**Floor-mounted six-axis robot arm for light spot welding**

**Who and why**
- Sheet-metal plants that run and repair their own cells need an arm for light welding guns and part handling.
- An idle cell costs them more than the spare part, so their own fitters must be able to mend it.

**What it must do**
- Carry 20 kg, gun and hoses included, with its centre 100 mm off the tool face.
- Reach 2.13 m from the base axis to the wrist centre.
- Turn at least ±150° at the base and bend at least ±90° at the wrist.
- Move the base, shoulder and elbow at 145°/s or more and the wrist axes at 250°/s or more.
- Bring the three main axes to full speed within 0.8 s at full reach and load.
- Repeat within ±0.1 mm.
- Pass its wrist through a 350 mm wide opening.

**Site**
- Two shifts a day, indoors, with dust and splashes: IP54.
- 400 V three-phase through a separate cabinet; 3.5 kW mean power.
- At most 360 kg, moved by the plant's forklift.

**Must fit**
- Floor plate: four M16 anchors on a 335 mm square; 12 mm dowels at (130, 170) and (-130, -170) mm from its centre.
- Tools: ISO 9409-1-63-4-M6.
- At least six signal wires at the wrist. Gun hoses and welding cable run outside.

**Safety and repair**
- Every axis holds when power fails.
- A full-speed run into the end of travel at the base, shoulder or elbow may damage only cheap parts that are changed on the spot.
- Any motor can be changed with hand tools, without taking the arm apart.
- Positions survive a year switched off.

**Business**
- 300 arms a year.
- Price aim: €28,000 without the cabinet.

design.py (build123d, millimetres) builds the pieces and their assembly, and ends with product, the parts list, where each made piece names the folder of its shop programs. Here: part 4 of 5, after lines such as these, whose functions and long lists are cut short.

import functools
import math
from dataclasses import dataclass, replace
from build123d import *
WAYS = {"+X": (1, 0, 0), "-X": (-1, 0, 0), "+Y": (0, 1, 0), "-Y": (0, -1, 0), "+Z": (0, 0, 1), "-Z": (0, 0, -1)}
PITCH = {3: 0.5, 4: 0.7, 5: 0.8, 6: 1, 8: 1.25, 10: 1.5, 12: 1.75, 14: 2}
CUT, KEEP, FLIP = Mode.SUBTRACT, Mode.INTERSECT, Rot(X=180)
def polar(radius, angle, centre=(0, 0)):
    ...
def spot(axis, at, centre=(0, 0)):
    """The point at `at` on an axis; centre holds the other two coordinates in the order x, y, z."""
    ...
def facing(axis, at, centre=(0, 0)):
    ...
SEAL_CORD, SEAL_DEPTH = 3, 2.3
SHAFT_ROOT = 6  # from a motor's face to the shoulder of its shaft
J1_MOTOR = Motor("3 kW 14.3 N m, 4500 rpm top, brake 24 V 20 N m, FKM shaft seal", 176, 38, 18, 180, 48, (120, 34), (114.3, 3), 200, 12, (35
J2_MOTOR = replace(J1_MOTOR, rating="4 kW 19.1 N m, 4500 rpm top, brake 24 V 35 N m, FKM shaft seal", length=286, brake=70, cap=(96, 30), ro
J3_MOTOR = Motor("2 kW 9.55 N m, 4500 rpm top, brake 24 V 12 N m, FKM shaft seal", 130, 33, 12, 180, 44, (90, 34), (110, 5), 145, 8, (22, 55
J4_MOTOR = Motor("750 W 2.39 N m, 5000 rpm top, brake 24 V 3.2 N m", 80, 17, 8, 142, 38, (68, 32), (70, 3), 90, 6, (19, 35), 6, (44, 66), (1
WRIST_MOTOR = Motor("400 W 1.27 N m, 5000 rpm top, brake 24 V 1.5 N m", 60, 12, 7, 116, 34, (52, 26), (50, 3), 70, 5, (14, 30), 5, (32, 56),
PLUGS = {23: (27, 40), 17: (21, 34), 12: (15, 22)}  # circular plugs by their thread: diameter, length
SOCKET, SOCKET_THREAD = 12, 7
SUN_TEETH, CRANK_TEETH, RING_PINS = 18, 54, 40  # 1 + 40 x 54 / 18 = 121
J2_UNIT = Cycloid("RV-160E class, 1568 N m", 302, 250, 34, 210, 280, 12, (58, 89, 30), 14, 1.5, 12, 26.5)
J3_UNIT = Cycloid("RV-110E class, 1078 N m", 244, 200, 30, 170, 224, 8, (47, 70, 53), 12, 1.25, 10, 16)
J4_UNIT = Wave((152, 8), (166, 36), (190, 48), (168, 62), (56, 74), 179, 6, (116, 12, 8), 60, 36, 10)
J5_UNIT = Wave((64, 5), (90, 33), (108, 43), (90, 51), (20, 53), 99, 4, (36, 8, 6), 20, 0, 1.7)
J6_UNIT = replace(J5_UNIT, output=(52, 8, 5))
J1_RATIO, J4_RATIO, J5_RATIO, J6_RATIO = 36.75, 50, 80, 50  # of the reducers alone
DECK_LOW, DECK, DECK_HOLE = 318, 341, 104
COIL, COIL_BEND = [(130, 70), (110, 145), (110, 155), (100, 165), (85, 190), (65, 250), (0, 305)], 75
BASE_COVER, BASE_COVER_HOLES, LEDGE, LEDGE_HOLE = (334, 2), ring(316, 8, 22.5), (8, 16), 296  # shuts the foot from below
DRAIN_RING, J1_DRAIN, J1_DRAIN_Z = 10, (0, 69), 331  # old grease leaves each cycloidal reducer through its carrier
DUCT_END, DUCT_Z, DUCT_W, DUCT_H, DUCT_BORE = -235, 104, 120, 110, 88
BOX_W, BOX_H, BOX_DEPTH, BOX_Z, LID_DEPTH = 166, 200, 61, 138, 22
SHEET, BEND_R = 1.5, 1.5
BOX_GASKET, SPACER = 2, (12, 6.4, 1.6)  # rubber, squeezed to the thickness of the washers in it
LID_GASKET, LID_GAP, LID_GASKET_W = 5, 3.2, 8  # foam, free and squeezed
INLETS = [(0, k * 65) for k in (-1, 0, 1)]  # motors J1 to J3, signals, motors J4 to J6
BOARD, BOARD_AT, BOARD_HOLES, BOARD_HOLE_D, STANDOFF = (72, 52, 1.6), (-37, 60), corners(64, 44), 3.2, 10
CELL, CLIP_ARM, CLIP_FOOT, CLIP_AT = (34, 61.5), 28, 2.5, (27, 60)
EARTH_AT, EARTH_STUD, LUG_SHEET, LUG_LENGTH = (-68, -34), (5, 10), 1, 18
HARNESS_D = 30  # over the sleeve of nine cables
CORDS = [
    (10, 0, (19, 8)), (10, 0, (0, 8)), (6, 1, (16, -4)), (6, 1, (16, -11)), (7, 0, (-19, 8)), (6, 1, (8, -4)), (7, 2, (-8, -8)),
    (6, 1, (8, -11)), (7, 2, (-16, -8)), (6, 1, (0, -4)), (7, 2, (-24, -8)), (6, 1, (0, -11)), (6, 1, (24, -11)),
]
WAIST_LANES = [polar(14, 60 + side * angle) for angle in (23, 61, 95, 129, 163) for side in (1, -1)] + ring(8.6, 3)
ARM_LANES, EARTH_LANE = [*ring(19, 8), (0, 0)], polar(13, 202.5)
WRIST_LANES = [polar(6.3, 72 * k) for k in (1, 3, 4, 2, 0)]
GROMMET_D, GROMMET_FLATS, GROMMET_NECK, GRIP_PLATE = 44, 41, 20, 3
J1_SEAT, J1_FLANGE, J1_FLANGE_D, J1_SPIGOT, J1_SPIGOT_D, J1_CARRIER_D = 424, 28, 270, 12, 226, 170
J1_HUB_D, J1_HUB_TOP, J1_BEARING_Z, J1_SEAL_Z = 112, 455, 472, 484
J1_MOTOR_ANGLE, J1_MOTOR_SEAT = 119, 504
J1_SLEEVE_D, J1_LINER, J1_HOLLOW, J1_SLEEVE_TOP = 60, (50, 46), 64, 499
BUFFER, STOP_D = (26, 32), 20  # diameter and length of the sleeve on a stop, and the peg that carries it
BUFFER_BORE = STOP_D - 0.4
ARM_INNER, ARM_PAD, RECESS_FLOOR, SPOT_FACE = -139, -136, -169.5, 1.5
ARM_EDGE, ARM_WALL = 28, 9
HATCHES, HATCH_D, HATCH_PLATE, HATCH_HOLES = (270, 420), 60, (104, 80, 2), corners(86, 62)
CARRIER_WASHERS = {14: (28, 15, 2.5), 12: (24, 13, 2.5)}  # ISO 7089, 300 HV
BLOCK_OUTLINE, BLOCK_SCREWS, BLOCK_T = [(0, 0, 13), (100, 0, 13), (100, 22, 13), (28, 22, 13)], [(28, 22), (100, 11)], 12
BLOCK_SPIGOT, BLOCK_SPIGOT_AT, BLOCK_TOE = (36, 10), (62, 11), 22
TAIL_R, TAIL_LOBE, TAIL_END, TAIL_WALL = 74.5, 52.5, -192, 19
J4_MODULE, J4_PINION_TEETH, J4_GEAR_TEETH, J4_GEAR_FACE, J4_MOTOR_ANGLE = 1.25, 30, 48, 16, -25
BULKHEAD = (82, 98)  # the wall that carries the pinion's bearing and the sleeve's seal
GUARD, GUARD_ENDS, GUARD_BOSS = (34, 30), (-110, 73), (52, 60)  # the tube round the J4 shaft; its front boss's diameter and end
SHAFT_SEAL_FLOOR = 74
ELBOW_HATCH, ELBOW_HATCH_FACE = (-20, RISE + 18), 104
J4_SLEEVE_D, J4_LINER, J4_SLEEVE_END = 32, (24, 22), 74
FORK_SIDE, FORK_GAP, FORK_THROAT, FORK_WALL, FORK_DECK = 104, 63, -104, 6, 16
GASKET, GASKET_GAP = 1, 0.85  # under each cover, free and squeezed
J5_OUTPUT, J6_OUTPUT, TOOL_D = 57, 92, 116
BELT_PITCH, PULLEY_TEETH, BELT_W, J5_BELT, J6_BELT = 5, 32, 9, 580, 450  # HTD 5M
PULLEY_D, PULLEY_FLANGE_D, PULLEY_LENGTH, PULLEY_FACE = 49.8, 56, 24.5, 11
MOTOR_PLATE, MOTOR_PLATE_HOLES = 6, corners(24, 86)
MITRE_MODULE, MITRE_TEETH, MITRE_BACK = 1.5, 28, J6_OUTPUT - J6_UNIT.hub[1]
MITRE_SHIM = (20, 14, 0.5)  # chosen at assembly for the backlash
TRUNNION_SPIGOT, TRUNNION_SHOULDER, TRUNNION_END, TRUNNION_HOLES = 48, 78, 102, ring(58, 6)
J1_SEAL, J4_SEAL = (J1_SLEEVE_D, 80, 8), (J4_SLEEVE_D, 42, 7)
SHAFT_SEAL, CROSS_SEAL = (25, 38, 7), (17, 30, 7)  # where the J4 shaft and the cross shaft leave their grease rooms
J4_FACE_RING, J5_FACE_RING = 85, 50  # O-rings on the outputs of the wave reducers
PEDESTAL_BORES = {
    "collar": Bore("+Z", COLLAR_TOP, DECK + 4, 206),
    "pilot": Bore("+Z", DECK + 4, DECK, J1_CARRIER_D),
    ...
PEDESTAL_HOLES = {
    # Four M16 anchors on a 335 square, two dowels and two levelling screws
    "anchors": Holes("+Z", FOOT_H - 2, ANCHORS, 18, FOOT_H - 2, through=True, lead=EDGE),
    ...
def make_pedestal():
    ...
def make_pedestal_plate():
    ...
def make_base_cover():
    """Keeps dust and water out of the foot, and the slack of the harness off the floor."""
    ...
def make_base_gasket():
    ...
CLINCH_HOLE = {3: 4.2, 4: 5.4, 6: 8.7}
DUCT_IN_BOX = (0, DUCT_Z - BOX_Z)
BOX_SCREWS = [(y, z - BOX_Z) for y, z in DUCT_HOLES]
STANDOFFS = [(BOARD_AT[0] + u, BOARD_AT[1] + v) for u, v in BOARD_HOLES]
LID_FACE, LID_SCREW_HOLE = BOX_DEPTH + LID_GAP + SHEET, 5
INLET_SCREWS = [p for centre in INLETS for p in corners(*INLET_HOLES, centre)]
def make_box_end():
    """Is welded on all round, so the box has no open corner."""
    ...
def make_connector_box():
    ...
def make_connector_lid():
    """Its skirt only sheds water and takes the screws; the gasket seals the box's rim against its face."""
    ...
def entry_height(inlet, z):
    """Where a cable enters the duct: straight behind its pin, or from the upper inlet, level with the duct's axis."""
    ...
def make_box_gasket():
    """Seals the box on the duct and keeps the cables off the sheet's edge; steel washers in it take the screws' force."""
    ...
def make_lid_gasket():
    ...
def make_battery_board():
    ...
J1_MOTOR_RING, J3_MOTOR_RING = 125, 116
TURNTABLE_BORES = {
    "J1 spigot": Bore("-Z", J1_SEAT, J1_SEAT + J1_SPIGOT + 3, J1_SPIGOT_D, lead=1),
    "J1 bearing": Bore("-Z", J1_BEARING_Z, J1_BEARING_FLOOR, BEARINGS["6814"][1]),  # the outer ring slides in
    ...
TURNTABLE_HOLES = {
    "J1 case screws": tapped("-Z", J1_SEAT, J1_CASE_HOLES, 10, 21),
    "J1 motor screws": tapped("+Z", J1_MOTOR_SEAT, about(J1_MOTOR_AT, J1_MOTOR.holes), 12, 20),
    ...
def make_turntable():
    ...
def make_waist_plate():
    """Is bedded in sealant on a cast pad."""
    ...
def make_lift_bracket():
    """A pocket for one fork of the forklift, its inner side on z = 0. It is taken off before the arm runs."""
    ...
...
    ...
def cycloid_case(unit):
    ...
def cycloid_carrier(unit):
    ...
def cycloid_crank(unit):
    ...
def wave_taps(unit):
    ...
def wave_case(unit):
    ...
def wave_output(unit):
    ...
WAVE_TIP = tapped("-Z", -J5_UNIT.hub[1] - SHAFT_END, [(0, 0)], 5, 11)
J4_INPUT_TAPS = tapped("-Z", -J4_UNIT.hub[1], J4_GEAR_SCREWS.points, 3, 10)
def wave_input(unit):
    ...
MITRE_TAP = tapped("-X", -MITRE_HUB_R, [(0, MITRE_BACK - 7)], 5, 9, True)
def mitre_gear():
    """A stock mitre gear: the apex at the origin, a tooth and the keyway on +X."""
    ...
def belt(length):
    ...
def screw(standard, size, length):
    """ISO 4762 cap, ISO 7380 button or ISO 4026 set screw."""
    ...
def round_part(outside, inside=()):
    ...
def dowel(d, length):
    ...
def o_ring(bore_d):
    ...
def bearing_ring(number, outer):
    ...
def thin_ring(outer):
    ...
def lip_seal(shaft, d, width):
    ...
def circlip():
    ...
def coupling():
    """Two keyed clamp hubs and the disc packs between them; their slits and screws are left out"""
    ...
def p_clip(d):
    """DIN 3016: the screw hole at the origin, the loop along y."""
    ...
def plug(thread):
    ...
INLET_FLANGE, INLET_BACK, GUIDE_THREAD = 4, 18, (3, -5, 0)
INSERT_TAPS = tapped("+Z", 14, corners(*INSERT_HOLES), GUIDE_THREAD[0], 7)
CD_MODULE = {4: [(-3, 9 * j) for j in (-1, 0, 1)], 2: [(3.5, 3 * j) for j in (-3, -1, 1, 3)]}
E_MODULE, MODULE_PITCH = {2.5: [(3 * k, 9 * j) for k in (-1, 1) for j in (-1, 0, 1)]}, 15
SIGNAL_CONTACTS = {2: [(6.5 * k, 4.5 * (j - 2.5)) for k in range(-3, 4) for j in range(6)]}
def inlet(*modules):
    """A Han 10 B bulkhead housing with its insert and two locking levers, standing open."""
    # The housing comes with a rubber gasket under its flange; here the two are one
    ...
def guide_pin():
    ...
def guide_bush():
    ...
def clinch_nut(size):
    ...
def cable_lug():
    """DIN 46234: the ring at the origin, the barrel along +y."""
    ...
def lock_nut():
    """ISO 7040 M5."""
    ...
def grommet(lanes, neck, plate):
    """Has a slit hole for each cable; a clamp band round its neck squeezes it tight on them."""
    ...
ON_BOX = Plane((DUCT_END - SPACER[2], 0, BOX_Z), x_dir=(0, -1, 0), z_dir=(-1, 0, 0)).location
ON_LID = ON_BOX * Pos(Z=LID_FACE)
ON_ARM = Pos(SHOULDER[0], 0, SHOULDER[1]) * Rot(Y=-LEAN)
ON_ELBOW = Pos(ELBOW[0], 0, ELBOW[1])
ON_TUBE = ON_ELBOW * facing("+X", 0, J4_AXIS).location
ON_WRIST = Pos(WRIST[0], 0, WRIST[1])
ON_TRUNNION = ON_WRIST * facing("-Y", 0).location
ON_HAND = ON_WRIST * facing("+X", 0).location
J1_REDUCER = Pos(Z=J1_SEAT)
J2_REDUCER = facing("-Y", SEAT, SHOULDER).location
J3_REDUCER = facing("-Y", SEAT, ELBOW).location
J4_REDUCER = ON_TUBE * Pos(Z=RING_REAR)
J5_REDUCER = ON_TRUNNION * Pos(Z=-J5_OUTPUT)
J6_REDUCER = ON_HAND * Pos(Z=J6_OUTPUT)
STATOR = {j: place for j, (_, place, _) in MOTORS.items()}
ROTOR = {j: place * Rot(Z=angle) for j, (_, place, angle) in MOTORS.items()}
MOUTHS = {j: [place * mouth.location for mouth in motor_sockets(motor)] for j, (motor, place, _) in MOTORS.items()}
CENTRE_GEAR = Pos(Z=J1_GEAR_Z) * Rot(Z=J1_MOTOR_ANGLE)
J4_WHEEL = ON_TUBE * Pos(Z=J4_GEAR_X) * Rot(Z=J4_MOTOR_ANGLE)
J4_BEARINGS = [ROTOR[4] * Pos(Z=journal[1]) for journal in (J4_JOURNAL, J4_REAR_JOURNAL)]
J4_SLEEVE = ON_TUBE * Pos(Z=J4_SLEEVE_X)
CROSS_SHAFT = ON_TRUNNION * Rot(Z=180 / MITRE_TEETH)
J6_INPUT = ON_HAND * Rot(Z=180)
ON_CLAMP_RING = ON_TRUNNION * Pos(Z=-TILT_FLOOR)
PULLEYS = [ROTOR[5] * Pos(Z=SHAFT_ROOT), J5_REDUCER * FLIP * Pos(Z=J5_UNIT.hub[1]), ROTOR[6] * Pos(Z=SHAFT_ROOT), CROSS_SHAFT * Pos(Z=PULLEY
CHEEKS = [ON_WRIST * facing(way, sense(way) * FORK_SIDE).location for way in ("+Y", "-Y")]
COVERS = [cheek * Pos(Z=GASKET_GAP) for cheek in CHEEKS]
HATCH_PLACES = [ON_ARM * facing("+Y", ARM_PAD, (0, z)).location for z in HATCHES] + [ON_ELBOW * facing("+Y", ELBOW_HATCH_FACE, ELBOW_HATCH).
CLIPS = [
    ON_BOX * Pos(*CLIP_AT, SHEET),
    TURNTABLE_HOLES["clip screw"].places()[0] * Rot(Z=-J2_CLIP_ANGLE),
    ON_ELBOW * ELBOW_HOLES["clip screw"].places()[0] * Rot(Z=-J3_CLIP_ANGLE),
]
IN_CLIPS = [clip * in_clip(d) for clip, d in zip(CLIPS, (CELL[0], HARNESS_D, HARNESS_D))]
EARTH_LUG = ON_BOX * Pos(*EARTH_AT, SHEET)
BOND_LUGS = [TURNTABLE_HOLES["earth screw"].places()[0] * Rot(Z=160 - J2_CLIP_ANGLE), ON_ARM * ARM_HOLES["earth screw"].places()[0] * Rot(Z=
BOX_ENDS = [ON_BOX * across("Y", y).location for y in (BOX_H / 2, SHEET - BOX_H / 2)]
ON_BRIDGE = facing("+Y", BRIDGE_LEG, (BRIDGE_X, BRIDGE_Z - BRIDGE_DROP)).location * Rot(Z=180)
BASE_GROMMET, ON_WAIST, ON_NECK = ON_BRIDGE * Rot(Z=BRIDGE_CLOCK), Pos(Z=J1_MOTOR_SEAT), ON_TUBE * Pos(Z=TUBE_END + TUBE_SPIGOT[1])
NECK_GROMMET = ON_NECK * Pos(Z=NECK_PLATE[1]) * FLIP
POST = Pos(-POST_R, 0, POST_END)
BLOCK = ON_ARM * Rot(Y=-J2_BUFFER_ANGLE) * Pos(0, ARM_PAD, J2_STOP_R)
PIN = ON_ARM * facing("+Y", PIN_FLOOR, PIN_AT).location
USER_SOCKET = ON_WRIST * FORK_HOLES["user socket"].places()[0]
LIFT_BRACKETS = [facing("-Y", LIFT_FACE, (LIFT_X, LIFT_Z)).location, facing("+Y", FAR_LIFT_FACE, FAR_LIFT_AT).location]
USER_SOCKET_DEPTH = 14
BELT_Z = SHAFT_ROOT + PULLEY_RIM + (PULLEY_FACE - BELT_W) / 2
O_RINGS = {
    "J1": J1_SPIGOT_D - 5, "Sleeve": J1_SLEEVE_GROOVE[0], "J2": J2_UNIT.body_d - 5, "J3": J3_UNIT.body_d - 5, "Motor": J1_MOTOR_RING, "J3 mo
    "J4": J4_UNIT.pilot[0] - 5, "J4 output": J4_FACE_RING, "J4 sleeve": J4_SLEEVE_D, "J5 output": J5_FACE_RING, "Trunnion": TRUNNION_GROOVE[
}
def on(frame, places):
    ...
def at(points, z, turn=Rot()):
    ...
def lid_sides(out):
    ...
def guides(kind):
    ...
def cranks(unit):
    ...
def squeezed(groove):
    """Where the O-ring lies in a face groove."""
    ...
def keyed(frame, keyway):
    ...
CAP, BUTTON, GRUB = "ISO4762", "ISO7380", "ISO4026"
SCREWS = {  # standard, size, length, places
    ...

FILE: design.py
    "J3 motor screw": (CAP, 8, 30, on(ON_ELBOW, ELBOW_HOLES["J3 motor screws"].places(J3_MOTOR.flange))),
    "J4 bearing screw": (BUTTON, 5, 10, on(ON_ELBOW, ELBOW_HOLES["bearing screws"].places(WIDE_WASHER[2]))),
    "J4 pinion screw with thread lock": (BUTTON, 5, 12, [ROTOR[4] * Pos(Z=J4_REACH + J4_PINION.end + WIDE_WASHER[2])]),
    "J4 gear screw": (CAP, 3, 25, on(J4_WHEEL, J4_GEAR_SCREWS.places())),
    "J4 case screw": (CAP, 6, 25, on(J4_REDUCER, at(J4_UNIT.case_holes, -J4_UNIT.case[1]))),
    "J4 motor screw": (CAP, 6, 20, on(ON_ELBOW, ELBOW_HOLES["J4 motor screws"].places(J4_MOTOR.flange))),
    "J4 output screw": (CAP, 8, 30, on(J4_REDUCER, RING_HOLES["output screws"].places())),
    "J4 sleeve screw": (CAP, 4, 12, on(J4_SLEEVE, J4_SLEEVE_SCREWS.places())),
    "Root screw": (CAP, 8, 30, on(ON_TUBE, TUBE_HOLES["root screws"].places())),
    "Neck screw": (CAP, 6, 25, on(ON_TUBE, TUBE_HOLES["neck screws"].backs())),
    "J5 case screw": (CAP, 4, 20, on(J5_REDUCER, at(J5_UNIT.case_holes, -J5_UNIT.flange[1], FLIP))),
    "J5 output screw": (CAP, 6, 25, on(ON_CLAMP_RING, CLAMP_RING_HOLES.places())),
    "Trunnion screw": (CAP, 4, 30, on(ON_TRUNNION, TRUNNION_SCREWS.places())),
    "Retainer screw": (CAP, 4, 16, on(ON_TRUNNION, RETAINER_SCREWS.places())),
    "Mitre set screw": (GRUB, 5, 8, [gear_ * MITRE_TAP.places()[0] for gear_ in (CROSS_SHAFT, J6_INPUT)]),
    "J6 case screw": (CAP, 4, 20, on(J6_REDUCER, at(J6_UNIT.case_holes, -J6_UNIT.case[1]))),
    "Nose screw": (CAP, 3, 10, on(ON_HAND, NOSE_SCREWS.backs())),
    "Flange screw": (CAP, 5, 16, on(J6_REDUCER, TOOL_HOLES["output screws"].places())),
    "Wrist motor screw": (CAP, 5, 12, [place for j in (5, 6) for place in on(STATOR[j], at(WRIST_MOTOR.holes, -WRIST_MOTOR.flange, FLIP))]),
    "Plate screw": (CAP, 5, 16, [place for j in (5, 6) for place in on(STATOR[j], at(MOTOR_PLATE_HOLES, MOTOR_PLATE))]),
    "Pulley screw with thread lock": (BUTTON, 5, 12, [pulley * Pos(Z=PULLEY_LENGTH + PULLEY_WASHER[2]) for pulley in PULLEYS]),
    "Cover screw": (CAP, 4, 35, [place for cover in COVERS for place in on(cover, COVER_SCREWS.places())]),
}


def screws(name):
    *size, places = SCREWS[name]
    return [place * screw(*size) for place in places]


# ---------------------------------------------------------------- harness

BEND, LOOP_BEND = 60, 120  # the radii to which the harness is laid: where there is room, and in the sleeved loops at J2 and J3
INLET_PINS = ON_LID.position.X + INLET_BACK
BOARD_PLUGS, PLUG_PITCH = {"cell": (20, -14), "spare cell": (20, 0)}, 2.5  # JST XH
BOARD_OUTLETS, OUTLET_PITCH = [(9 * k - 24, 14) for k in range(6)], 2  # one for each encoder; JST PH, which takes no cell's plug


def point(frame, x=0.0, y=0.0, z=0.0):
    return (frame * Pos(x, y, z)).position


def via(body, frame, *points, bend=BEND):
    return [(body, point(frame, *p), bend) for p in points]


def into(body, mouth, thread, reach):
    """The last straight of a cable, into the back of its plug."""
    back = PLUGS[thread][1] - SOCKET_THREAD
    return via(body, mouth, (0, 0, back + reach), (0, 0, back))


def in_lane(route, frame, lane):
    """The corners of one cable in a bundle that starts in the grommet at `frame`; lane is its place there."""
    ways = [(b[1] - a[1]).normalized() for a, b in zip(route, route[1:])]
    side, corners_ = point(frame, *lane) - frame.position, []
    for (body, corner, bend), before, after in zip(route, [ways[0], *ways], [*ways, ways[-1]]):
        lean, inward = side.dot(after) / (1 + before.dot(after)), side.dot(after) / max(before.cross(after).length, 0.01)
        corners_.append((body, corner + side - before * lean, bend - inward))
        side -= (before + after) * lean
    return corners_


def cable(d, route, finish="black rubber"):
    """Rounds the corners of a route, and gives the points and headings where its bends begin and end."""
    legs = [b[1] - a[1] for a, b in zip(route, route[1:])]
    wanted = [0, *(bend * math.tan(math.radians(a.get_angle(b)) / 2) for (*_, bend), a, b in zip(route[1:], legs, legs[1:])), 0]
    room = [0.96 * leg.length / (a + b or 1) for leg, a, b in zip(legs, wanted, wanted[1:])]
    through = [(*route[0][:2], legs[0])]
    for k, (body, corner, _) in enumerate(route[1:-1], 1):
        reach = wanted[k] * min(1, room[k - 1], room[k])
        ends = [(corner - legs[k - 1].normalized() * reach, legs[k - 1]), (corner + legs[k].normalized() * reach, legs[k])]
        through += [(body, *end) for end in ends[reach < 1 :]]
    through.append((*route[-1][:2], legs[-1]))
    return {"d": d, "finish": finish, "through": [[body, tuple(p), tuple(way.normalized())] for body, p, way in through]}


def cables():
    world, neck = Location(), HATCH_PLATE[2] + GROMMET_NECK
    # Each stretch starts at the grommet that grips it. The slack in the pedestal lets the lid be drawn out to change the cell.
    slack = via("base", ON_BRIDGE, (0, 0, -8), (0, 0, -35), bend=50) + via("base", world, (55, -125, 45), (-50, -110, 45), (-95, 0, DUCT_Z), (-165, 0, DUCT_Z), bend=50)
    # Nothing holds the coil: J1 winds it and twists its 960 mm between the grips, by about 175 degrees a metre.
    coil = [
        *via("base", ON_BRIDGE, (0, 0, neck), (0, 0, neck + 73), bend=COIL_BEND),
        *via("base", world, *((*polar(radius, 90 + 60 * k), z) for k, (radius, z) in enumerate(COIL)), bend=COIL_BEND),
        *via("turntable", ON_WAIST, (0, 0, -4)),
    ]
    # The loops at J2 and J3 are long enough to bend on 3.5 diameters or more over the joints' whole range, and keep out of the way of the elbow's tail and the J4 motor.
    j2_loop = [
        *via("lower arm", HATCH_PLACES[0], (0, 0, neck), (0, 0, neck + 120), bend=LOOP_BEND),
        *via("lower arm", ON_ARM, (-195, 150, 140), (-405, 315, 225), (-265, 105, 425), bend=LOOP_BEND),
        *via("turntable", IN_CLIPS[1], (0, 225), (0, -30), bend=LOOP_BEND),
    ]
    j3_loop = [
        *via("lower arm", HATCH_PLACES[1], (0, 0, neck), (0, 0, neck + 115), bend=LOOP_BEND),
        *via("elbow", ON_ARM, (-210, 285, 415), (-360, 190, 585), (-195, 25, 640), bend=LOOP_BEND),
        *via("elbow", IN_CLIPS[2], (0, -50), (0, 20), bend=LOOP_BEND),
    ]
    up_the_arm = via("lower arm", ON_ARM, (0, ARM_INNER - ARM_WALL, HATCHES[0]), (0, -210, HATCHES[0]), (0, -210, HATCHES[1])) + j3_loop + via("elbow", IN_CLIPS[2], (0, 50))
    to_j4 = via("elbow", HATCH_PLACES[2], (0, 0, neck), (0, 0, -ELBOW_HATCH_FACE)) + via("elbow", ON_TUBE, (0, 0, J4_SLEEVE_END - 25), (0, 0, J4_SLEEVE_END - 8))
    branches = [  # for each of CORDS, from where it leaves the bundle
        [*via("turntable", ON_WAIST, (*WAIST_LANES[0], 60), (110, 85, 86)), *into("turntable", MOUTHS[1][0], 23, 45)],
        [*via("turntable", ON_WAIST, (*WAIST_LANES[1], 58), (70, 65, 70), (95, 180, 86)), *into("turntable", MOUTHS[2][0], 23, 50)],
        [*via("turntable", ON_WAIST, (*WAIST_LANES[2], 86), (65, 45, 186)), *into("turntable", MOUTHS[1][1], 17, 35)],
        [*via("turntable", ON_WAIST, (*WAIST_LANES[3], 46), (60, 50, 48), (115, 180, 56)), *into("turntable", MOUTHS[2][1], 17, 70)],
        [*via("elbow", ON_ELBOW, (-175, 110, 0)), *into("elbow", MOUTHS[3][0], 23, 40)],
        [*via("elbow", ON_ELBOW, (-185, 110, 10)), *into("elbow", MOUTHS[3][1], 17, 70)],
        [*via("elbow", ON_ELBOW, (-180, 120, 140)), *into("elbow", MOUTHS[4][0], 12, 28)],
        [*via("elbow", ON_ELBOW, (-188, 118, 150), (-330, 105, 175)), *into("elbow", MOUTHS[4][1], 12, 24)],
        [*via("forearm", ON_WRIST, (-254, -42, -13), (-254, -88, -13)), *into("forearm", MOUTHS[5][0], 12, 23)],
        [*via("forearm", ON_WRIST, (-254, -42, 13), (-254, -88, 13)), *into("forearm", MOUTHS[5][1], 12, 23)],
        [*via("forearm", ON_WRIST, (-245, 20, 45), (-192, 45, 48), (-180, 89, 26)), *into("forearm", MOUTHS[6][0], 12, 24)],
        [*via("forearm", ON_WRIST, (-245, 15, -45), (-192, 45, -48), (-180, 89, -26)), *into("forearm", MOUTHS[6][1], 12, 24)],
        [*via("forearm", ON_WRIST, (-245, 0, 40)), *via("forearm", USER_SOCKET, (0, 0, -39), (0, 0, -USER_SOCKET_DEPTH))],
    ]
    laid = []
    for k, ((d, inlet_, (y, z)), branch) in enumerate(zip(CORDS, branches), -len(CORDS)):
        pin, entry = BOX_Z + INLETS[inlet_][1] + z, entry_height(inlet_, z)
        route = via("base", world, (INLET_PINS, y, pin), *[(INLET_PINS + 24, y, height) for height in (pin, entry) if pin != entry], (DUCT_END + 15, y, entry))
        route += in_lane(slack, BASE_GROMMET, WAIST_LANES[k])[::-1] + in_lane(coil, BASE_GROMMET, WAIST_LANES[k])[:-1]
        route += via("turntable", ON_WAIST, (*WAIST_LANES[k], -4), (*WAIST_LANES[k], neck))
        if -k <= len(ARM_LANES):
            route += via("turntable", ON_WAIST, (*WAIST_LANES[k], 136))
            route += in_lane(j2_loop + via("turntable", IN_CLIPS[1], (0, -70)), HATCH_PLACES[0], ARM_LANES[k])[::-1] + in_lane(up_the_arm, HATCH_PLACES[0], ARM_LANES[k])
        if -k <= len(WRIST_LANES):
            lane = WRIST_LANES[k]
            route += via("elbow", ON_ELBOW, (-160, 135 + lane[0], 90 - lane[1])) + via("elbow", HATCH_PLACES[2], (*lane, 80)) + in_lane(to_j4, HATCH_PLACES[2], lane)
            route += via("forearm", NECK_GROMMET, (*lane, neck + 10), (*lane, -4), (*lane, -24))
        laid.append(cable(d, route + branch))
    laid += [cable(HARNESS_D, loop, "black plastic") for loop in (j2_loop, j3_loop)]
    table_lug = via("turntable", BOND_LUGS[0], (0, LUG_LENGTH, 3), (0, LUG_LENGTH + 22, 3)) + via("turntable", IN_CLIPS[1], (-14, -88, -15))
    arm_lug = via("lower arm", BOND_LUGS[1], (0, LUG_LENGTH, 3), (0, LUG_LENGTH + 20, 3)) + via("lower arm", HATCH_PLACES[0], (*EARTH_LANE, neck + 15))
    laid.append(cable(4, arm_lug + in_lane(j2_loop, HATCH_PLACES[0], EARTH_LANE)[1:] + table_lug[::-1], "green plastic"))
    pins = LID_FACE - INLET_BACK
    board, cell = ON_BOX * Pos(*BOARD_AT, STANDOFF + BOARD[2]), IN_CLIPS[0] * Pos(Y=-CELL[1] / 2)
    for u, colour in ((0, "red plastic"), (PLUG_PITCH, "black plastic")):
        x, y = BOARD_PLUGS["cell"]
        laid.append(cable(1.5, via("base", cell, (u, 0), (u, -14), (u - 40, -8 - u, 14)) + via("base", board, (x + u, y, 22), (x + u, y)), colour))
    encoders = [place for _, inlet_, place in CORDS if inlet_ == 1]
    for k, ((u, v), (y, z)) in enumerate(zip(BOARD_OUTLETS, encoders)):
        loop = via("base", ON_BOX, (3 * k - 62, 40, 42), (3 * k - 62, -60, 42), (3 * k - 50, -60, 22), (-y, z, 30), (-y, z, pins))
        laid.append(cable(2.5, via("base", board, (u + OUTLET_PITCH / 2, v), (u + OUTLET_PITCH / 2, v, 24)) + loop, "grey plastic"))
    lug = via("base", EARTH_LUG, (0, LUG_LENGTH, 3), (0, 50, 3), (0, 50, 36))
    laid.append(cable(4, lug + via("base", ON_BOX, (EARTH_AT[0], -75, 22), (-24, -75, 22), (-24, -75, pins)), "green plastic"))
    return laid


if __name__ == "__main__":
    pulley, pulley_washer, hatch_plate, motor_plate = make_pulley(), make_pulley_washer(), make_hatch_plate(), make_motor_plate()
    cover, cover_gasket, wide_washer, lead_in = make_wrist_cover(), make_cover_gasket(), washer(*WIDE_WASHER), grommet(ARM_LANES, HARNESS_D + 2, HATCH_PLATE[2])
    j2_crank, j3_crank, mitre, clip = cycloid_crank(J2_UNIT), cycloid_crank(J3_UNIT), mitre_gear(), p_clip(HARNESS_D)
    buffer, spacer, pin, bush = washer(BUFFER[0], BUFFER_BORE, BUFFER[1]), washer(*SPACER), guide_pin(), guide_bush()
    box_end, lug, drain_ring, j2_washer, j3_washer = make_box_end(), cable_lug(), o_ring(DRAIN_RING), washer(*CARRIER_WASHERS[14]), washer(*CARRIER_WASHERS[12])
    waist_grommet, wrist_grommet = grommet(WAIST_LANES, GROMMET_D, GRIP_PLATE), grommet(WRIST_LANES, 26, HATCH_PLATE[2])
    long_dowel, short_dowel, small_nut, plug_m23, plug_m17, plug_m12 = dowel(10, 24), dowel(6, 16), clinch_nut(4), plug(23), plug(17), plug(12)
    lift_bracket = make_lift_bracket()
    assembly = Compound(children=[
        Location() * make_pedestal(),  # Pedestal-1
        ON_BRIDGE * make_pedestal_plate(),  # Pedestal plate-1
        Pos(Z=LEDGE[0] - GASKET_GAP) * make_base_gasket(),  # Base gasket-1
        Pos(Z=LEDGE[0] - GASKET_GAP - BASE_COVER[1]) * make_base_cover(),  # Base cover-1
        *[place * waist_grommet for place in (BASE_GROMMET, ON_WAIST)],  # Waist grommet
        ON_BOX * Pos(*DUCT_IN_BOX, -SPACER[2]) * make_box_gasket(),  # Box gasket-1
        *[place * spacer for place in on(ON_BOX, at(BOX_SCREWS, -SPACER[2]))],  # Spacer washer
        ON_BOX * make_connector_box(),  # Connector box-1
        *[place * box_end for place in BOX_ENDS],  # Box end
        ON_LID * Rot(Y=180) * make_connector_lid(),  # Connector lid-1
        ON_LID * Pos(Z=-SHEET - LID_GASKET) * make_lid_gasket(),  # Lid gasket-1
        ON_LID * Pos(*INLETS[0]) * inlet(CD_MODULE, CD_MODULE, E_MODULE),  # Inlet-1
        ON_LID * Pos(*INLETS[1]) * inlet(SIGNAL_CONTACTS),  # Signal inlet-1
        ON_LID * Pos(*INLETS[2]) * inlet(E_MODULE, E_MODULE, E_MODULE),  # Wrist inlet-1
        *[place * pin for place in guides("pin")],  # Guide pin
        *[place * bush for place in guides("bush")],  # Guide bush
        *[place * small_nut for place in on(ON_LID, at(INLET_SCREWS, -SHEET, FLIP))],  # Inlet nut
        *[place * FLIP * small_nut for place in lid_sides(BOX_W / 2 - SHEET)],  # Lid nut
        *[place * washer(CLINCH_HOLE[3], 3, STANDOFF) for place in on(ON_BOX, at(STANDOFFS, 0))],  # Standoff
        ON_BOX * Pos(*BOARD_AT, STANDOFF) * make_battery_board(),  # Battery board-1
        ON_BOX * Pos(*CLIP_AT) * FLIP * clinch_nut(6),  # Clip nut-1
        ON_BOX * Pos(*EARTH_AT) * round_part([(EARTH_STUD[0], 0, EARTH_STUD[1])]),  # Earth stud-1
        *[place * lug for place in (EARTH_LUG, *BOND_LUGS)],  # Earth lug
        EARTH_LUG * Pos(Z=LUG_SHEET) * lock_nut(),  # Earth nut-1
        IN_CLIPS[0] * Rot(X=90) * round_part([(CELL[0], -CELL[1] / 2, CELL[1] / 2)]),  # Backup cell-1
        CLIPS[0] * p_clip(CELL[0]),  # Cell clip-1
        *[place * clip for place in CLIPS[1:]],  # Harness clip
        # J1
        PEDESTAL_HOLES["carrier dowel"].places(-12)[0] * long_dowel,  # Carrier dowel-1
        squeezed(PEDESTAL_BORES["drain ring"]) * drain_ring,  # Drain O-ring-1
        J1_REDUCER * j1_carrier(),  # J1 carrier-1
        J1_REDUCER * j1_case(),  # J1 case-1
        J1_REDUCER * Rot(Z=J1_MOTOR_ANGLE) * j1_input(),  # J1 input-1
        J1_REDUCER * Pos(Z=J1_SPIGOT / 2) * o_ring(O_RINGS["J1"]),  # J1 O-ring-1
        Pos(Z=DECK) * make_j1_sleeve(),  # J1 sleeve-1
        Pos(Z=J1_SLEEVE_TOP - J1_LINER_LENGTH) * make_j1_liner(),  # J1 liner-1
        Pos(Z=DECK + sum(J1_SLEEVE_GROOVE[1:]) / 2) * o_ring(O_RINGS["Sleeve"]),  # Sleeve O-ring-1
        CENTRE_GEAR * make_centre_gear(),  # Centre gear-1
        Pos(Z=J1_BEARING_Z) * thin_ring(False),  # Thin bearing inner-1
        Pos(Z=J1_BEARING_Z) * thin_ring(True),  # Thin bearing outer-1
        Pos(Z=J1_SEAL_Z) * lip_seal(*J1_SEAL),  # J1 seal-1
        Location() * make_turntable(),  # Turntable-1
        ON_WAIST * make_waist_plate(),  # Waist plate-1
        *[place * lift_bracket for place in LIFT_BRACKETS],  # Lift bracket
        POST * make_stop_post(),  # Stop post-1
        POST * buffer,  # Buffer-1
        *[squeezed(TURNTABLE_BORES[name]) * o_ring(J1_MOTOR_RING) for name in ("J1 motor ring", "J2 motor ring")],  # Motor O-ring
        STATOR[1] * motor_stator(J1_MOTOR),  # J1 stator-1
        STATOR[1] * motor_brake(J1_MOTOR),  # J1 brake-1
        STATOR[1] * motor_encoder(J1_MOTOR),  # J1 encoder-1
        ROTOR[1] * motor_rotor(J1_MOTOR),  # J1 rotor-1
        *[keyed(ROTOR[j], motor_key(J1_MOTOR)) for j in (1, 2)],  # Large key

        ROTOR[1] * make_j1_pinion(),  # J1 pinion-1
        ROTOR[1] * Pos(Z=J1_PINION_KEYWAY.end) * make_pinion_washer(),  # Pinion washer-1
        # J2
        J2_REDUCER * cycloid_case(J2_UNIT),  # J2 case-1
        J2_REDUCER * cycloid_carrier(J2_UNIT),  # J2 carrier-1
        *[place * j2_crank for place in on(J2_REDUCER, cranks(J2_UNIT))],  # J2 crank
        J2_REDUCER * Pos(Z=-10) * o_ring(O_RINGS["J2"]),  # J2 O-ring-1
        STATOR[2] * motor_stator(J2_MOTOR),  # J2 stator-1
        STATOR[2] * motor_brake(J2_MOTOR),  # J2 brake-1
        STATOR[2] * motor_encoder(J2_MOTOR),  # J2 encoder-1
        ROTOR[2] * motor_rotor(J2_MOTOR),  # J2 rotor-1
        ROTOR[2] * make_j2_pinion(),  # J2 pinion-1
        ON_ARM * make_lower_arm(),  # Lower arm-1
        *[place * long_dowel for place in on(ON_ARM, ARM_HOLES["dowels"].places(-12))],  # Carrier dowel
        *[ON_ARM * squeezed(seat) * drain_ring for seat in DRAIN_SEATS.values()],  # Drain O-ring
        *[place * j2_washer for place in on(ON_ARM, ARM_HOLES["J2 carrier screws"].places())],  # J2 washer
        *[place * j3_washer for place in on(ON_ARM, ARM_HOLES["J3 carrier screws"].places())],  # J3 washer
        BLOCK * make_stop_block(),  # Stop block-1
        BLOCK * facing("+Y", BLOCK_T).location * washer(BUFFER[0], BUFFER_BORE, BLOCK_TOE),  # J2 buffer-1
        PIN * make_stop_pin(),  # Stop pin-1
        PIN * Pos(Z=ARM_PAD - PIN_FLOOR) * buffer,  # Buffer-2
        *[place * hatch_plate for place in HATCH_PLACES],  # Hatch plate
        *[place * lead_in for place in HATCH_PLACES[:2]],  # Arm grommet
        HATCH_PLACES[2] * wrist_grommet,  # Elbow grommet-1
        # J3
        J3_REDUCER * cycloid_case(J3_UNIT),  # J3 case-1
        J3_REDUCER * cycloid_carrier(J3_UNIT),  # J3 carrier-1
        *[place * j3_crank for place in on(J3_REDUCER, cranks(J3_UNIT))],  # J3 crank
        J3_REDUCER * Pos(Z=-10) * o_ring(O_RINGS["J3"]),  # J3 O-ring-1
        ON_ELBOW * make_elbow_housing(),  # Elbow housing-1
        ON_ELBOW * squeezed(ELBOW_BORES["J3 motor ring"]) * o_ring(J3_MOTOR_RING),  # J3 motor O-ring-1
        STATOR[3] * motor_stator(J3_MOTOR),  # J3 stator-1
        STATOR[3] * motor_brake(J3_MOTOR),  # J3 brake-1
        STATOR[3] * motor_encoder(J3_MOTOR),  # J3 encoder-1
        ROTOR[3] * motor_rotor(J3_MOTOR),  # J3 rotor-1
        keyed(ROTOR[3], motor_key(J3_MOTOR)),  # J3 key-1
        ROTOR[3] * make_j3_pinion(),  # J3 pinion-1
        # J4
        STATOR[4] * motor_stator(J4_MOTOR),  # J4 stator-1
        STATOR[4] * motor_brake(J4_MOTOR),  # J4 brake-1
        STATOR[4] * motor_encoder(J4_MOTOR),  # J4 encoder-1
        ROTOR[4] * motor_rotor(J4_MOTOR),  # J4 rotor-1
        *[keyed(ROTOR[4], keyway) for keyway in (motor_key(J4_MOTOR), J4_STUB_KEY)],  # J4 key
        ROTOR[4] * Pos(Z=COUPLING_Z) * coupling(),  # J4 coupling-1
        STATOR[4] * Pos(Z=GUARD_ENDS[0] - TAIL_END) * make_shaft_guard(),  # Shaft guard-1
        ROTOR[4] * make_j4_shaft(),  # J4 shaft-1
        *[place * bearing_ring("6004", False) for place in J4_BEARINGS],  # J4 bearing inner
        *[place * bearing_ring("6004", True) for place in J4_BEARINGS],  # J4 bearing outer
        STATOR[4] * Pos(Z=SHAFT_SEAL_FLOOR + SHAFT_SEAL[2] - TAIL_END) * FLIP * lip_seal(*SHAFT_SEAL),  # J4 shaft seal-1
        keyed(ROTOR[4], J4_SHAFT_KEY),  # Small key-1
        ROTOR[4] * Pos(Z=J4_REACH) * make_j4_pinion(),  # J4 pinion-1
        ROTOR[4] * Pos(Z=J4_REACH + J4_PINION.end) * wide_washer,  # Wide washer-1
        *[place * wide_washer for place in on(ON_ELBOW, ELBOW_HOLES["bearing screws"].places())],  # Wide washer
        ON_TUBE * Pos(Z=BULKHEAD[1]) * FLIP * lip_seal(*J4_SEAL),  # J4 seal-1
        J4_WHEEL * make_j4_gear(),  # J4 gear-1
        J4_REDUCER * Rot(Z=J4_MOTOR_ANGLE) * wave_input(J4_UNIT),  # J4 wave generator-1
        J4_REDUCER * wave_case(J4_UNIT),  # J4 circular spline-1
        J4_REDUCER * wave_output(J4_UNIT),  # J4 flexspline-1
        J4_REDUCER * Pos(Z=J4_UNIT.seal) * o_ring(O_RINGS["J4"]),  # J4 O-ring-1
        J4_REDUCER * make_j4_ring(),  # J4 ring-1
        J4_REDUCER * squeezed(RING_GROOVE) * o_ring(J4_FACE_RING),  # J4 output O-ring-1
        J4_REDUCER * Pos(Z=sum(RING_GLAND[1:]) / 2) * o_ring(J4_SLEEVE_D),  # J4 sleeve O-ring-1
        J4_SLEEVE * make_j4_sleeve(),  # J4 sleeve-1
        ON_TUBE * Pos(Z=J4_LINER_ENDS[0]) * make_j4_liner(),  # J4 liner-1
        J4_REDUCER * RING_HOLES["root dowel"].places(-8)[0] * short_dowel,  # Tube dowel-1
        ON_TUBE * make_forearm_tube(),  # Forearm tube-1
        ON_NECK * make_neck_plate(),  # Neck plate-1
        NECK_GROMMET * wrist_grommet,  # Neck grommet-1
        ON_TUBE * TUBE_HOLES["neck dowel"].places(-8)[0] * short_dowel,  # Tube dowel-2
        # J5 and J6
        ON_WRIST * make_wrist_fork(),  # Wrist fork-1
        USER_SOCKET * round_part([(12, -USER_SOCKET_DEPTH, 0), (17, 0, 3)]),  # User socket-1
        *[STATOR[j] * motor_plate for j in (5, 6)],  # Motor plate
        *[STATOR[j] * motor_stator(WRIST_MOTOR) for j in (5, 6)],  # Wrist stator
        *[STATOR[j] * motor_brake(WRIST_MOTOR) for j in (5, 6)],  # Wrist brake
        *[STATOR[j] * motor_encoder(WRIST_MOTOR) for j in (5, 6)],  # Wrist encoder
        *[ROTOR[j] * motor_rotor(WRIST_MOTOR) for j in (5, 6)],  # Wrist rotor
        *[keyed(place * Pos(Z=-SHAFT_ROOT), motor_key(WRIST_MOTOR)) for place in PULLEYS],  # Pulley key
        *[place * pulley for place in PULLEYS],  # Pulley
        *[place * Pos(Z=PULLEY_LENGTH) * pulley_washer for place in PULLEYS],  # Pulley washer
        CHEEKS[0] * Pos(Z=BELT_Z) * belt(J5_BELT),  # J5 belt-1
        CHEEKS[1] * Pos(Z=BELT_Z) * belt(J6_BELT),  # J6 belt-1
        *[place * cover_gasket for place in CHEEKS],  # Cover gasket
        *[place * cover for place in COVERS],  # Wrist cover
        J5_REDUCER * wave_case(J5_UNIT),  # J5 circular spline-1
        J5_REDUCER * wave_output(J5_UNIT),  # J5 flexspline-1
        J5_REDUCER * wave_input(J5_UNIT),  # J5 wave generator-1
        ON_WRIST * make_tilt_housing(),  # Tilt housing-1
        ON_WRIST * squeezed(TILT_BORES["J5 ring"]) * o_ring(J5_FACE_RING),  # J5 output O-ring-1
        ON_CLAMP_RING * make_clamp_ring(),  # Clamp ring-1
        ON_TRUNNION * Pos(Z=-FORK_GAP - 0.5) * make_dust_ring(),  # Dust ring-1
        ON_TRUNNION * Pos(Z=sum(TRUNNION_GROOVE[1:]) / 2) * o_ring(O_RINGS["Trunnion"]),  # Trunnion O-ring-1
        ON_TRUNNION * make_trunnion(),  # Trunnion-1
        ON_TRUNNION * Pos(Z=TRUNNION_SHOULDER) * thin_ring(False),  # Thin bearing inner-2
        ON_TRUNNION * Pos(Z=TRUNNION_SHOULDER) * thin_ring(True),  # Thin bearing outer-2
        ON_TRUNNION * make_bearing_retainer(),  # Bearing retainer-1
        CROSS_SHAFT * make_cross_shaft(),  # Cross shaft-1
        *[ON_TRUNNION * Pos(Z=z) * bearing_ring("6003", False) for z in CROSS_BEARINGS],  # Cross bearing inner
        *[ON_TRUNNION * Pos(Z=z) * bearing_ring("6003", True) for z in CROSS_BEARINGS],  # Cross bearing outer
        ON_TRUNNION * Pos(Z=CIRCLIP_Z) * circlip(),  # Circlip-1
        ON_TRUNNION * Pos(Z=CROSS_SEAL_Z) * lip_seal(*CROSS_SEAL),  # Cross seal-1
        *[keyed(place, CROSS_KEYS[0]) for place in (CROSS_SHAFT, J6_INPUT)],  # Small key
        CROSS_SHAFT * Pos(Z=MITRE_BACK) * washer(*MITRE_SHIM),  # Mitre shim-1
        *[place * mitre for place in (CROSS_SHAFT, J6_INPUT)],  # Mitre gear
        J6_INPUT * Pos(Z=J6_OUTPUT) * wave_input(J6_UNIT),  # J6 wave generator-1
        J6_REDUCER * wave_case(J6_UNIT),  # J6 circular spline-1
        J6_REDUCER * wave_output(J6_UNIT),  # J6 flexspline-1
        J6_REDUCER * Pos(Z=J6_UNIT.seal) * o_ring(O_RINGS["J6"]),  # J6 O-ring-1
        ON_HAND * make_nose_sleeve(),  # Nose sleeve-1
        J6_REDUCER * make_tool_flange(),  # Tool flange-1
        # Plugs
        *[MOUTHS[j][0] * plug_m23 for j in (1, 2, 3)],  # Power plug
        *[MOUTHS[j][1] * plug_m17 for j in (1, 2, 3)],  # Encoder plug
        *[mouth * plug_m12 for j in (4, 5, 6) for mouth in MOUTHS[j]],  # Small plug
        # Screws
        *screws("Box screw"),  # Box screw
        *screws("Board screw"),  # Board screw
        *screws("Inlet screw"),  # Inlet screw
        *screws("Lid screw"),  # Lid screw
        *screws("Clip screw"),  # Clip screw
        *screws("Hatch screw with thread lock"),  # Hatch screw with thread lock
        *screws("Grease plug"),  # Grease plug
        *screws("Access plug"),  # Access plug
        *screws("Earth screw"),  # Earth screw
        *screws("Pedestal plate screw"),  # Pedestal plate screw
        *screws("Base cover screw"),  # Base cover screw
        *screws("Waist plate screw"),  # Waist plate screw
        *screws("Lift bracket screw"),  # Lift bracket screw
        *screws("Neck plate screw"),  # Neck plate screw
        *screws("Stop block screw"),  # Stop block screw
        *screws("Stop pin screw"),  # Stop pin screw
        *screws("Post screw"),  # Post screw
        *screws("J1 carrier screw"),  # J1 carrier screw
        *screws("J1 sleeve screw"),  # J1 sleeve screw
        *screws("J1 case screw"),  # J1 case screw
        *screws("Centre gear screw"),  # Centre gear screw
        *screws("J1 pinion screw with thread lock"),  # J1 pinion screw with thread lock
        *screws("J1 motor screw"),  # J1 motor screw
        *screws("J2 case screw"),  # J2 case screw
        *screws("J2 carrier screw"),  # J2 carrier screw
        *screws("J2 pinion screw with thread lock"),  # J2 pinion screw with thread lock
        *screws("J2 motor screw"),  # J2 motor screw
        *screws("J3 case screw"),  # J3 case screw
        *screws("J3 carrier screw"),  # J3 carrier screw
        *screws("J3 pinion screw with thread lock"),  # J3 pinion screw with thread lock
        *screws("J3 motor screw"),  # J3 motor screw
        *screws("J4 bearing screw"),  # J4 bearing screw
        *screws("J4 pinion screw with thread lock"),  # J4 pinion screw with thread lock
        *screws("J4 gear screw"),  # J4 gear screw
        *screws("J4 case screw"),  # J4 case screw
        *screws("J4 motor screw"),  # J4 motor screw
        *screws("J4 output screw"),  # J4 output screw
        *screws("J4 sleeve screw"),  # J4 sleeve screw
        *screws("Root screw"),  # Root screw
        *screws("Neck screw"),  # Neck screw
        *screws("J5 case screw"),  # J5 case screw
        *screws("J5 output screw"),  # J5 output screw
        *screws("Trunnion screw"),  # Trunnion screw
        *screws("Retainer screw"),  # Retainer screw
        *screws("Mitre set screw"),  # Mitre set screw
        *screws("J6 case screw"),  # J6 case screw
        *screws("Nose screw"),  # Nose screw
        *screws("Flange screw"),  # Flange screw
        *screws("Wrist motor screw"),  # Wrist motor screw
        *screws("Plate screw"),  # Plate screw
        *screws("Pulley screw with thread lock"),  # Pulley screw with thread lock
        *screws("Cover screw"),  # Cover screw
    ])

    def copies(name, *numbers):
        """The names of a piece's copies: all of a set of screws, or those with these numbers."""
        return [f"{name}-{k}" for k in numbers or range(1, len(SCREWS[name][3]) + 1)]

    def first(*names):
        return [f"{name}-1" for name in names]

    def made(folder, material, finish, *holes):
        return {"folder": folder, "material": material, "finish": finish, "threads": taps(*holes)}

    def bought(name, material, finish, kg, threads=()):
        return {"bought": name, "material": material, "finish": finish, "grams": round(1000 * kg, 1), "threads": list(threads)}

    def taps(*sets):
        return [thread for holes in sets for thread in holes.threads()]

    def thread(male, d, pitch, start, end):
        return {"male": male, "d": d, "pitch": pitch, "from": tuple(start), "to": tuple(end)}

    def motor_pieces(joint, motor):
        name = f"AC servo motor {motor.frame} frame 400 V {motor.rating}, 23-bit multi-turn encoder, thermal protector"
        power, encoder = ([thread(True, d, 1, mouth.origin, mouth.origin - mouth.z_dir * SOCKET_THREAD)] for d, mouth in zip(motor.plugs, motor_sockets(motor)))
        return {
            f"{joint} stator": bought(name, "steel", BLACK, 0.58 * motor.kg, power * (motor is J4_MOTOR)),
            f"{joint} brake": bought(name, "steel", BLACK, 0.15 * motor.kg, power * (motor.frame > J4_MOTOR.frame)),
            f"{joint} encoder": bought(name, "aluminium", BLACK, 0.05 * motor.kg, encoder + power * (motor is WRIST_MOTOR)),
            f"{joint} rotor": bought(name, "steel", "steel", 0.22 * motor.kg, motor_tip(motor).threads()),
        }

    def cycloid_pieces(joint, unit):
        name = f"cycloidal reducer {unit.rating}, ratio {CYCLOID_RATIO:.0f}, with main bearings and lip seal"
        return {
            f"{joint} case": bought(name, "steel", YELLOW, 0.42 * unit.kg),
            f"{joint} carrier": bought(name, "steel", "steel", 0.49 * unit.kg, carrier_taps(unit).threads()),
            f"{joint} crank": bought(name, "steel", "steel", 0.03 * unit.kg),
        }

    def wave_pieces(joint, unit, size, ratio):
        name = f"strain wave reducer size {size}, ratio {ratio}, with crossed-roller bearing and seals"
        return {
            f"{joint} circular spline": bought(name, "steel", "blackened steel", 0.5 * unit.kg),
            f"{joint} flexspline": bought(name, "steel", "blackened steel", 0.35 * unit.kg, wave_taps(unit).threads()),
            f"{joint} wave generator": bought(name, "steel", "steel", 0.15 * unit.kg, (J4_INPUT_TAPS if unit.hollow else WAVE_TIP).threads()),
        }

    def plug_piece(d, what, kg):
        return bought(f"circular plug M{d}, keyed, {what}", "zinc", "black plastic", kg, [thread(False, d, 1, (0, 0, 0), (0, 0, -SOCKET_THREAD))])

    def hinge(name, parent, child, place, axis, *swing):
        return {"name": name, "type": "hinge", "on": parent, "moves": child, "at": tuple(place.position), "axis": WAYS[axis], **({"range": swing} if swing else {})}

    def put(names, way, travel):
        return {"put": names, "from": WAYS[way], "travel": travel}

    def drive_in(name, way, *numbers):
        return put(copies(name, *numbers), way, SCREWS[name][2] + 25)

    def group(name, start, *steps):
        return {"group": name, "steps": [{"put": start}, *steps]}

    def motor(joint, k=1):
        return [f"{joint} {part}-{k}" for part in ("stator", "brake", "encoder", "rotor")]

    def wave(joint):
        return first(*(f"{joint} {part}" for part in ("circular spline", "flexspline", "wave generator")))

    def cycloid(joint):
        return first(f"{joint} case", f"{joint} carrier") + copies(f"{joint} crank", 1, 2, 3)

    def bearing(name, k):
        return [f"{name} inner-{k}", f"{name} outer-{k}"]

    def pulley_set(k):
        return [f"{name}-{k}" for name in ("Pulley key", "Pulley", "Pulley washer", "Pulley screw with thread lock")]

    def hatch(k):
        return [f"Hatch plate-{k}", f"Arm grommet-{k}" if k < 3 else "Elbow grommet-1", *copies("Hatch screw with thread lock", *range(4 * k - 3, 4 * k + 1))]

    def fit_hatch(k):
        plate, lining, *fixings = hatch(k)
        return [group(f"hatch {k}", [plate], put([lining], "+Y", 30)), put([f"@hatch {k}"], "+Y", 30), put(fixings, "+Y", 30)]

    def fit_grip(name, lining, way, travel):
        """A plate with the grommet that grips the harness."""
        return [group(name, first(name), put([lining], way, 30)), put([f"@{name}"], way, travel), drive_in(f"{name} screw", way)]

    def gauged(*seats):
        """The reducers' seats are finished to H7."""
        skins = [spot(seat.axis, (seat.at + seat.floor) / 2, polar(seat.d / 2, 0, seat.centre)) for seat in seats]
        return {"general": "ISO 2768-mK", "features": [{"at": list(skin), "size": "H7"} for skin in skins]}

    def carrier_washers(joint):
        return copies(f"{joint} washer", *range(1, len(copies(f"{joint} carrier screw")) + 1))

    def fit_belt_drive(k, way, joint):
        """One side of the wrist: the motor on its plate, two pulleys, the belt and the cover."""
        # The plate screws stay loose until the belt is on and the motor is drawn back in its slots
        back, four = {"+Y": "-Y", "-Y": "+Y"}[way], range(4 * k - 3, 4 * k + 1)
        keys, pulleys, washers, fixings = zip(pulley_set(2 * k - 1), pulley_set(2 * k))
        return [
            group(f"{joint} motor", motor("Wrist", k), put([f"Motor plate-{k}"], way, 40), put(copies("Wrist motor screw", *four), back, 170), put(copies("Small plug", 2 * k + 1, 2 * k + 2), back, 20), put([keys[0]], "+X", 10)),
            put([f"@{joint} motor"], way, 190),
            drive_in("Plate screw", way, *four),
            put(pulleys, way, 40),
            put([f"{joint} belt-1"], way, 30),
            put(washers, way, 20),
            put(fixings, way, 30),
            put([f"Cover gasket-{k}"], way, 50),
            put([f"Wrist cover-{k}"], way, 50),
            drive_in("Cover screw", way, *range(6 * k - 5, 6 * k + 1)),
        ]

    def sideways(place):
        """The way from which a key or set screw goes in."""
        return {"from": tuple(Plane(place).x_dir), "travel": 12}

    YELLOW, BLACK, IRON, CAST, ALLOY = "#ffd400 paint", "black paint", "ductile iron", "aluminium A356", "alloy steel 42CrMo4"
    PAINTED = ("J2 case screw", "J2 carrier screw", "J3 case screw", "J3 carrier screw", "Root screw", "Neck screw", "Cover screw", "Nose screw", "Grease plug", "Access plug", "Stop pin screw")
    CYCLOID_RATIO = 1 + RING_PINS * CRANK_TEETH / SUN_TEETH
    J1_NAME = f"hollow cycloidal reducer RV-120C class, 1176 N m, ratio {J1_RATIO}, with main bearings and lip seal"
    THIN_BEARING = "deep groove ball bearing 6814-2RS, 70 x 90 x 10"

    product = {
        "name": "Six-axis industrial robot arm, 20 kg, 2.13 m",
        "yearly": 300,
        "pieces": {
            "Pedestal": made("pedestal", IRON, BLACK, *PEDESTAL_HOLES.values()),
            "Pedestal plate": made("pedestal_plate", "steel DC01", "zinc steel"),
            "Base cover": made("base_cover", "steel DC01", "zinc steel"),
            "Connector box": made("connector_box", "steel DC01", BLACK),
            "Box end": made("box_end", "steel DC01", BLACK),
            "Connector lid": made("connector_lid", "steel DC01", BLACK),
            "Base gasket": made("base_gasket", "rubber NBR", "black rubber"),
            "Box gasket": made("box_gasket", "rubber NBR", "black rubber"),
            "Lid gasket": made("lid_gasket", "foam", "black rubber"),
            "Battery board": made("battery_board", "FR4", "green plastic"),
            "Turntable": made("turntable", IRON, YELLOW, *TURNTABLE_HOLES.values()),
            "Waist plate": made("waist_plate", "steel DC01", YELLOW),
            "Lift bracket": made("lift_bracket", "structural steel S355", "zinc steel"),
            "Stop post": made("stop_post", ALLOY, BLACK),
            "J1 sleeve": made("j1_sleeve", "steel C45", "blackened steel"),
            "J1 liner": made("j1_liner", "PA6", "white plastic"),
            "Centre gear": made("centre_gear", ALLOY, "steel"),
            "J1 pinion": made("j1_pinion", ALLOY, "steel"),
            "Pinion washer": made("pinion_washer", "steel DC01", "zinc steel"),
            "J2 pinion": made("j2_pinion", ALLOY, "steel"),
            "Lower arm": made("lower_arm", CAST, YELLOW, *ARM_HOLES.values()),
            "Stop block": made("stop_block", ALLOY, YELLOW),
            "Stop pin": made("stop_pin", "structural steel S355", "zinc steel"),
            "Hatch plate": made("hatch_plate", "steel DC01", YELLOW),
            "J3 pinion": made("j3_pinion", ALLOY, "steel"),
            "Elbow housing": made("elbow_housing", CAST, YELLOW, *ELBOW_HOLES.values()),
            "J4 shaft": made("j4_shaft", ALLOY, "steel", J4_SHAFT_TIP),
            "Shaft guard": made("shaft_guard", "aluminium 6061-T6", "aluminium"),
            "J4 pinion": made("j4_pinion", ALLOY, "steel"),
            "J4 gear": made("j4_gear", ALLOY, "steel"),
            "J4 ring": made("j4_ring", "aluminium 7075-T6", YELLOW, *RING_HOLES.values()),
            "J4 sleeve": made("j4_sleeve", "steel C45", "blackened steel"),
            "J4 liner": made("j4_liner", "PA6", "white plastic"),
            "Forearm tube": made("forearm_tube", CAST, YELLOW, *TUBE_HOLES.values()),
            "Neck plate": made("neck_plate", "steel DC01", "zinc steel"),
            "Wrist fork": made("wrist_fork", CAST, YELLOW, *FORK_HOLES.values()),
            "Motor plate": made("motor_plate", "mild steel S235", "zinc steel", MOTOR_PLATE_TAPS),
            "Pulley": made("pulley", "aluminium 6061-T6", "aluminium"),
            "Pulley washer": made("pulley_washer", "steel DC01", "zinc steel"),
            "Cover gasket": made("cover_gasket", "rubber NBR", "black rubber"),
            "Wrist cover": made("wrist_cover", CAST, YELLOW),
            "Tilt housing": made("tilt_housing", CAST, YELLOW, *TILT_HOLES.values()),
            "Clamp ring": made("clamp_ring", ALLOY, "steel"),
            "Nose sleeve": made("nose_sleeve", "aluminium 6061-T6", YELLOW),
            "Dust ring": made("dust_ring", "rubber NBR", "black rubber"),
            "Trunnion": made("trunnion", ALLOY, "steel"),
            "Bearing retainer": made("bearing_retainer", "aluminium 6061-T6", "aluminium"),
            "Cross shaft": made("cross_shaft", ALLOY, "steel", CROSS_TIP),
            "Tool flange": made("tool_flange", ALLOY, "blackened steel", *TOOL_HOLES.values()),
            **motor_pieces("J1", J1_MOTOR),
            **motor_pieces("J2", J2_MOTOR),
            **motor_pieces("J3", J3_MOTOR),
            **motor_pieces("J4", J4_MOTOR),
            **motor_pieces("Wrist", WRIST_MOTOR),
            "J1 case": bought(J1_NAME, "steel", BLACK, 9.5),
            "J1 carrier": bought(J1_NAME, "steel", "steel", 9, taps(*J1_CARRIER_TAPS)),
            "J1 input": bought(J1_NAME, "steel", "steel", 1, J1_INPUT_TAPS.threads()),
            **cycloid_pieces("J2", J2_UNIT),
            **cycloid_pieces("J3", J3_UNIT),
            **wave_pieces("J4", J4_UNIT, "45 hollow", J4_RATIO),
            **wave_pieces("J5", J5_UNIT, 25, J5_RATIO),
            **wave_pieces("J6", J6_UNIT, 25, J6_RATIO),
            "Mitre gear": bought(f"hardened mitre gear m{MITRE_MODULE} z{MITRE_TEETH}, bore 14 with keyway", "steel", "steel", 0.09, MITRE_TAP.threads()),
            "Mitre shim": bought("shim ring DIN 988 14 x 20 x 0.5", "steel", "steel", 0.0006),
            # The belts have HTD teeth and are drawn plain
            "J5 belt": bought(f"toothed belt HTD {J5_BELT}-5M-{BELT_W}", "rubber CR", "black rubber", 0.02),
            "J6 belt": bought(f"toothed belt HTD {J6_BELT}-5M-{BELT_W}", "rubber CR", "black rubber", 0.016),
            "Thin bearing inner": bought(THIN_BEARING, "steel", "steel", 0.05),
            "Thin bearing outer": bought(THIN_BEARING, "steel", "steel", 0.09),
            # These four bearings are sealed (2RS) and greased for life
            "J4 bearing inner": {"bought": "BEARING 6004"},
            "J4 bearing outer": {"bought": "BEARING 6004"},
            "Cross bearing inner": {"bought": "BEARING 6003"},
            "Cross bearing outer": {"bought": "BEARING 6003"},
            "Circlip": {**bought("bore circlip DIN 472 35 x 1.5", "spring steel", "blackened steel", 0.004), "flexible": True},
            "J1 seal": bought("radial shaft seal DIN 3760 60 x 80 x 8", "rubber FKM", "black rubber", 0.03),
            "J4 seal": bought("radial shaft seal DIN 3760 32 x 42 x 7", "rubber FKM", "black rubber", 0.008),
            "J4 shaft seal": bought("radial shaft seal DIN 3760 25 x 38 x 7", "rubber FKM", "black rubber", 0.008),
            "Cross seal": bought("radial shaft seal DIN 3760 17 x 30 x 7", "rubber FKM", "black rubber", 0.006),
            **{f"{name} O-ring": {"bought": f"ORING {d}x{SEAL_CORD}"} for name, d in O_RINGS.items()},
            "Large key": bought("parallel key DIN 6885 A 10 x 8 x 36", "steel", "steel", 0.021),
            "J3 key": bought("parallel key DIN 6885 A 6 x 6 x 28", "steel", "steel", 0.008),
            "J4 key": bought("parallel key DIN 6885 A 6 x 6 x 20", "steel", "steel", 0.005),
            "J4 coupling": bought("backlash-free double disc coupling 44 x 52, 10 N m, clamp hubs 19 / 19 with keyways", "aluminium", "aluminium", 0.16),
            "Small key": bought("parallel key DIN 6885 A 5 x 5 x 16", "steel", "steel", 0.003),
            "Pulley key": bought("parallel key DIN 6885 A 5 x 5 x 16", "steel", "steel", 0.003),
            "Carrier dowel": {"bought": "ISO2338 10x24"},
            "Tube dowel": {"bought": "ISO2338 6x16"},
            "Wide washer": bought("washer DIN 440 M5", "steel", "zinc steel", 0.004),
            "Buffer": bought("polyurethane buffer sleeve 90 Shore A, 26 x 32 for a 20 pin", "TPU", "black plastic", 0.009),
            "J2 buffer": bought("polyurethane buffer sleeve 90 Shore A, 26 x 22 for a 20 pin", "TPU", "black plastic", 0.006),
            "J2 washer": {"bought": "ISO7089 M14", "finish": YELLOW},
            "J3 washer": {"bought": "ISO7089 M12", "finish": YELLOW},
            "Cell clip": bought(f"rubber-lined P-clip DIN 3016, {CELL[0]} mm", "steel", "black rubber", 0.025),
            "Harness clip": bought(f"rubber-lined P-clip DIN 3016, {HARNESS_D} mm", "steel", "black rubber", 0.02),
            **{
                f"{name} grommet": bought(f"slit strain relief grommet with clamp band, IP54, {len(lanes)} cables, for a {GROMMET_D} hole", "rubber EPDM", "black rubber", 0.045)
                for name, lanes in (("Waist", WAIST_LANES), ("Arm", ARM_LANES), ("Elbow", WRIST_LANES), ("Neck", WRIST_LANES))
            },
            "Inlet": bought("bulkhead connector Han 10 B with two Han CD modules, each 3 x 40 A and 4 x 10 A, and a Han E Protected module, 6 x 16 A, at 830 V, earth contact", "aluminium", BLACK, 0.16, INSERT_TAPS.threads()),
            "Wrist inlet": bought("bulkhead connector Han 10 B with three Han E Protected modules, each 6 x 16 A at 830 V, earth contact", "aluminium", BLACK, 0.16, INSERT_TAPS.threads()),
            "Signal inlet": bought("bulkhead connector Han 10 B with a Han 42 DD insert, 42 x 10 A at 250 V, earth contact", "aluminium", BLACK, 0.16, INSERT_TAPS.threads()),

            **{
                f"Guide {kind}": bought(f"Han coding guide {kind} M3", "steel", "zinc steel", 0.002, [thread(True, 3, PITCH[3], (0, 0, 0), (0, 0, GUIDE_THREAD[1]))])
                for kind in ("pin", "bush")
            },
            "Spacer washer": {"bought": "ISO7089 M6"},
            "Earth stud": {"bought": "STUD M5x10", "finish": BLACK},
            "Earth lug": bought("ring cable lug DIN 46234 5-6", "copper", "zinc steel", 0.002),
            "Earth nut": {"bought": "ISO7040 M5"},
            "Inlet nut": {"bought": "CLINCH M4"},
            "Lid nut": {"bought": "CLINCH M4"},
            "Clip nut": {"bought": "CLINCH M6", "finish": BLACK},
            "Standoff": {"bought": f"STANDOFF M3x{STANDOFF}", "finish": BLACK},
            "Backup cell": bought("primary lithium pack ER34615 3.6 V 19 Ah with lead and plug", "steel", "blue plastic", 0.11),
            "User socket": bought("panel socket M12, 8 poles", "brass", YELLOW, 0.015, [thread(True, 12, PITCH[12], (0, 0, 0), (0, 0, -USER_SOCKET_DEPTH))]),
            "Power plug": plug_piece(23, "6 poles 630 V 30 A", 0.09),
            "Encoder plug": plug_piece(17, "9 poles", 0.05),
            "Small plug": plug_piece(12, "6 poles 630 V 8 A or 8 signal poles", 0.02),
            **{name: {"bought": f"{standard} M{size}x{length}", "finish": YELLOW if name in PAINTED else "blackened steel"} for name, (standard, size, length, _) in SCREWS.items()},
        },
        "bodies": {
            "base": ["Pedestal-1"],
            "turntable": [
                *first("Turntable", "J1 case", "J1 O-ring", "Thin bearing outer", "J1 seal", "Stop post", "Buffer", "J2 case", "J2 O-ring", "Waist plate", "Earth screw"),
                *motor("J1")[:3], *motor("J2")[:3], *copies("Motor O-ring", 1, 2), *copies("Power plug", 1, 2), *copies("Encoder plug", 1, 2),
                *copies("J1 case screw"), *copies("J1 motor screw"), *copies("J2 case screw"), *copies("J2 motor screw"),
                *copies("Grease plug", 1, 2, 3, 4), *copies("Post screw"), *copies("Waist plate screw"), "Waist grommet-2", "Harness clip-1", "Clip screw-2", "Earth lug-2",
                *copies("Lift bracket", 1, 2), *copies("Lift bracket screw"),
            ],
            "centre gear": first("Centre gear", "J1 input", "Thin bearing inner") + copies("Centre gear screw"),
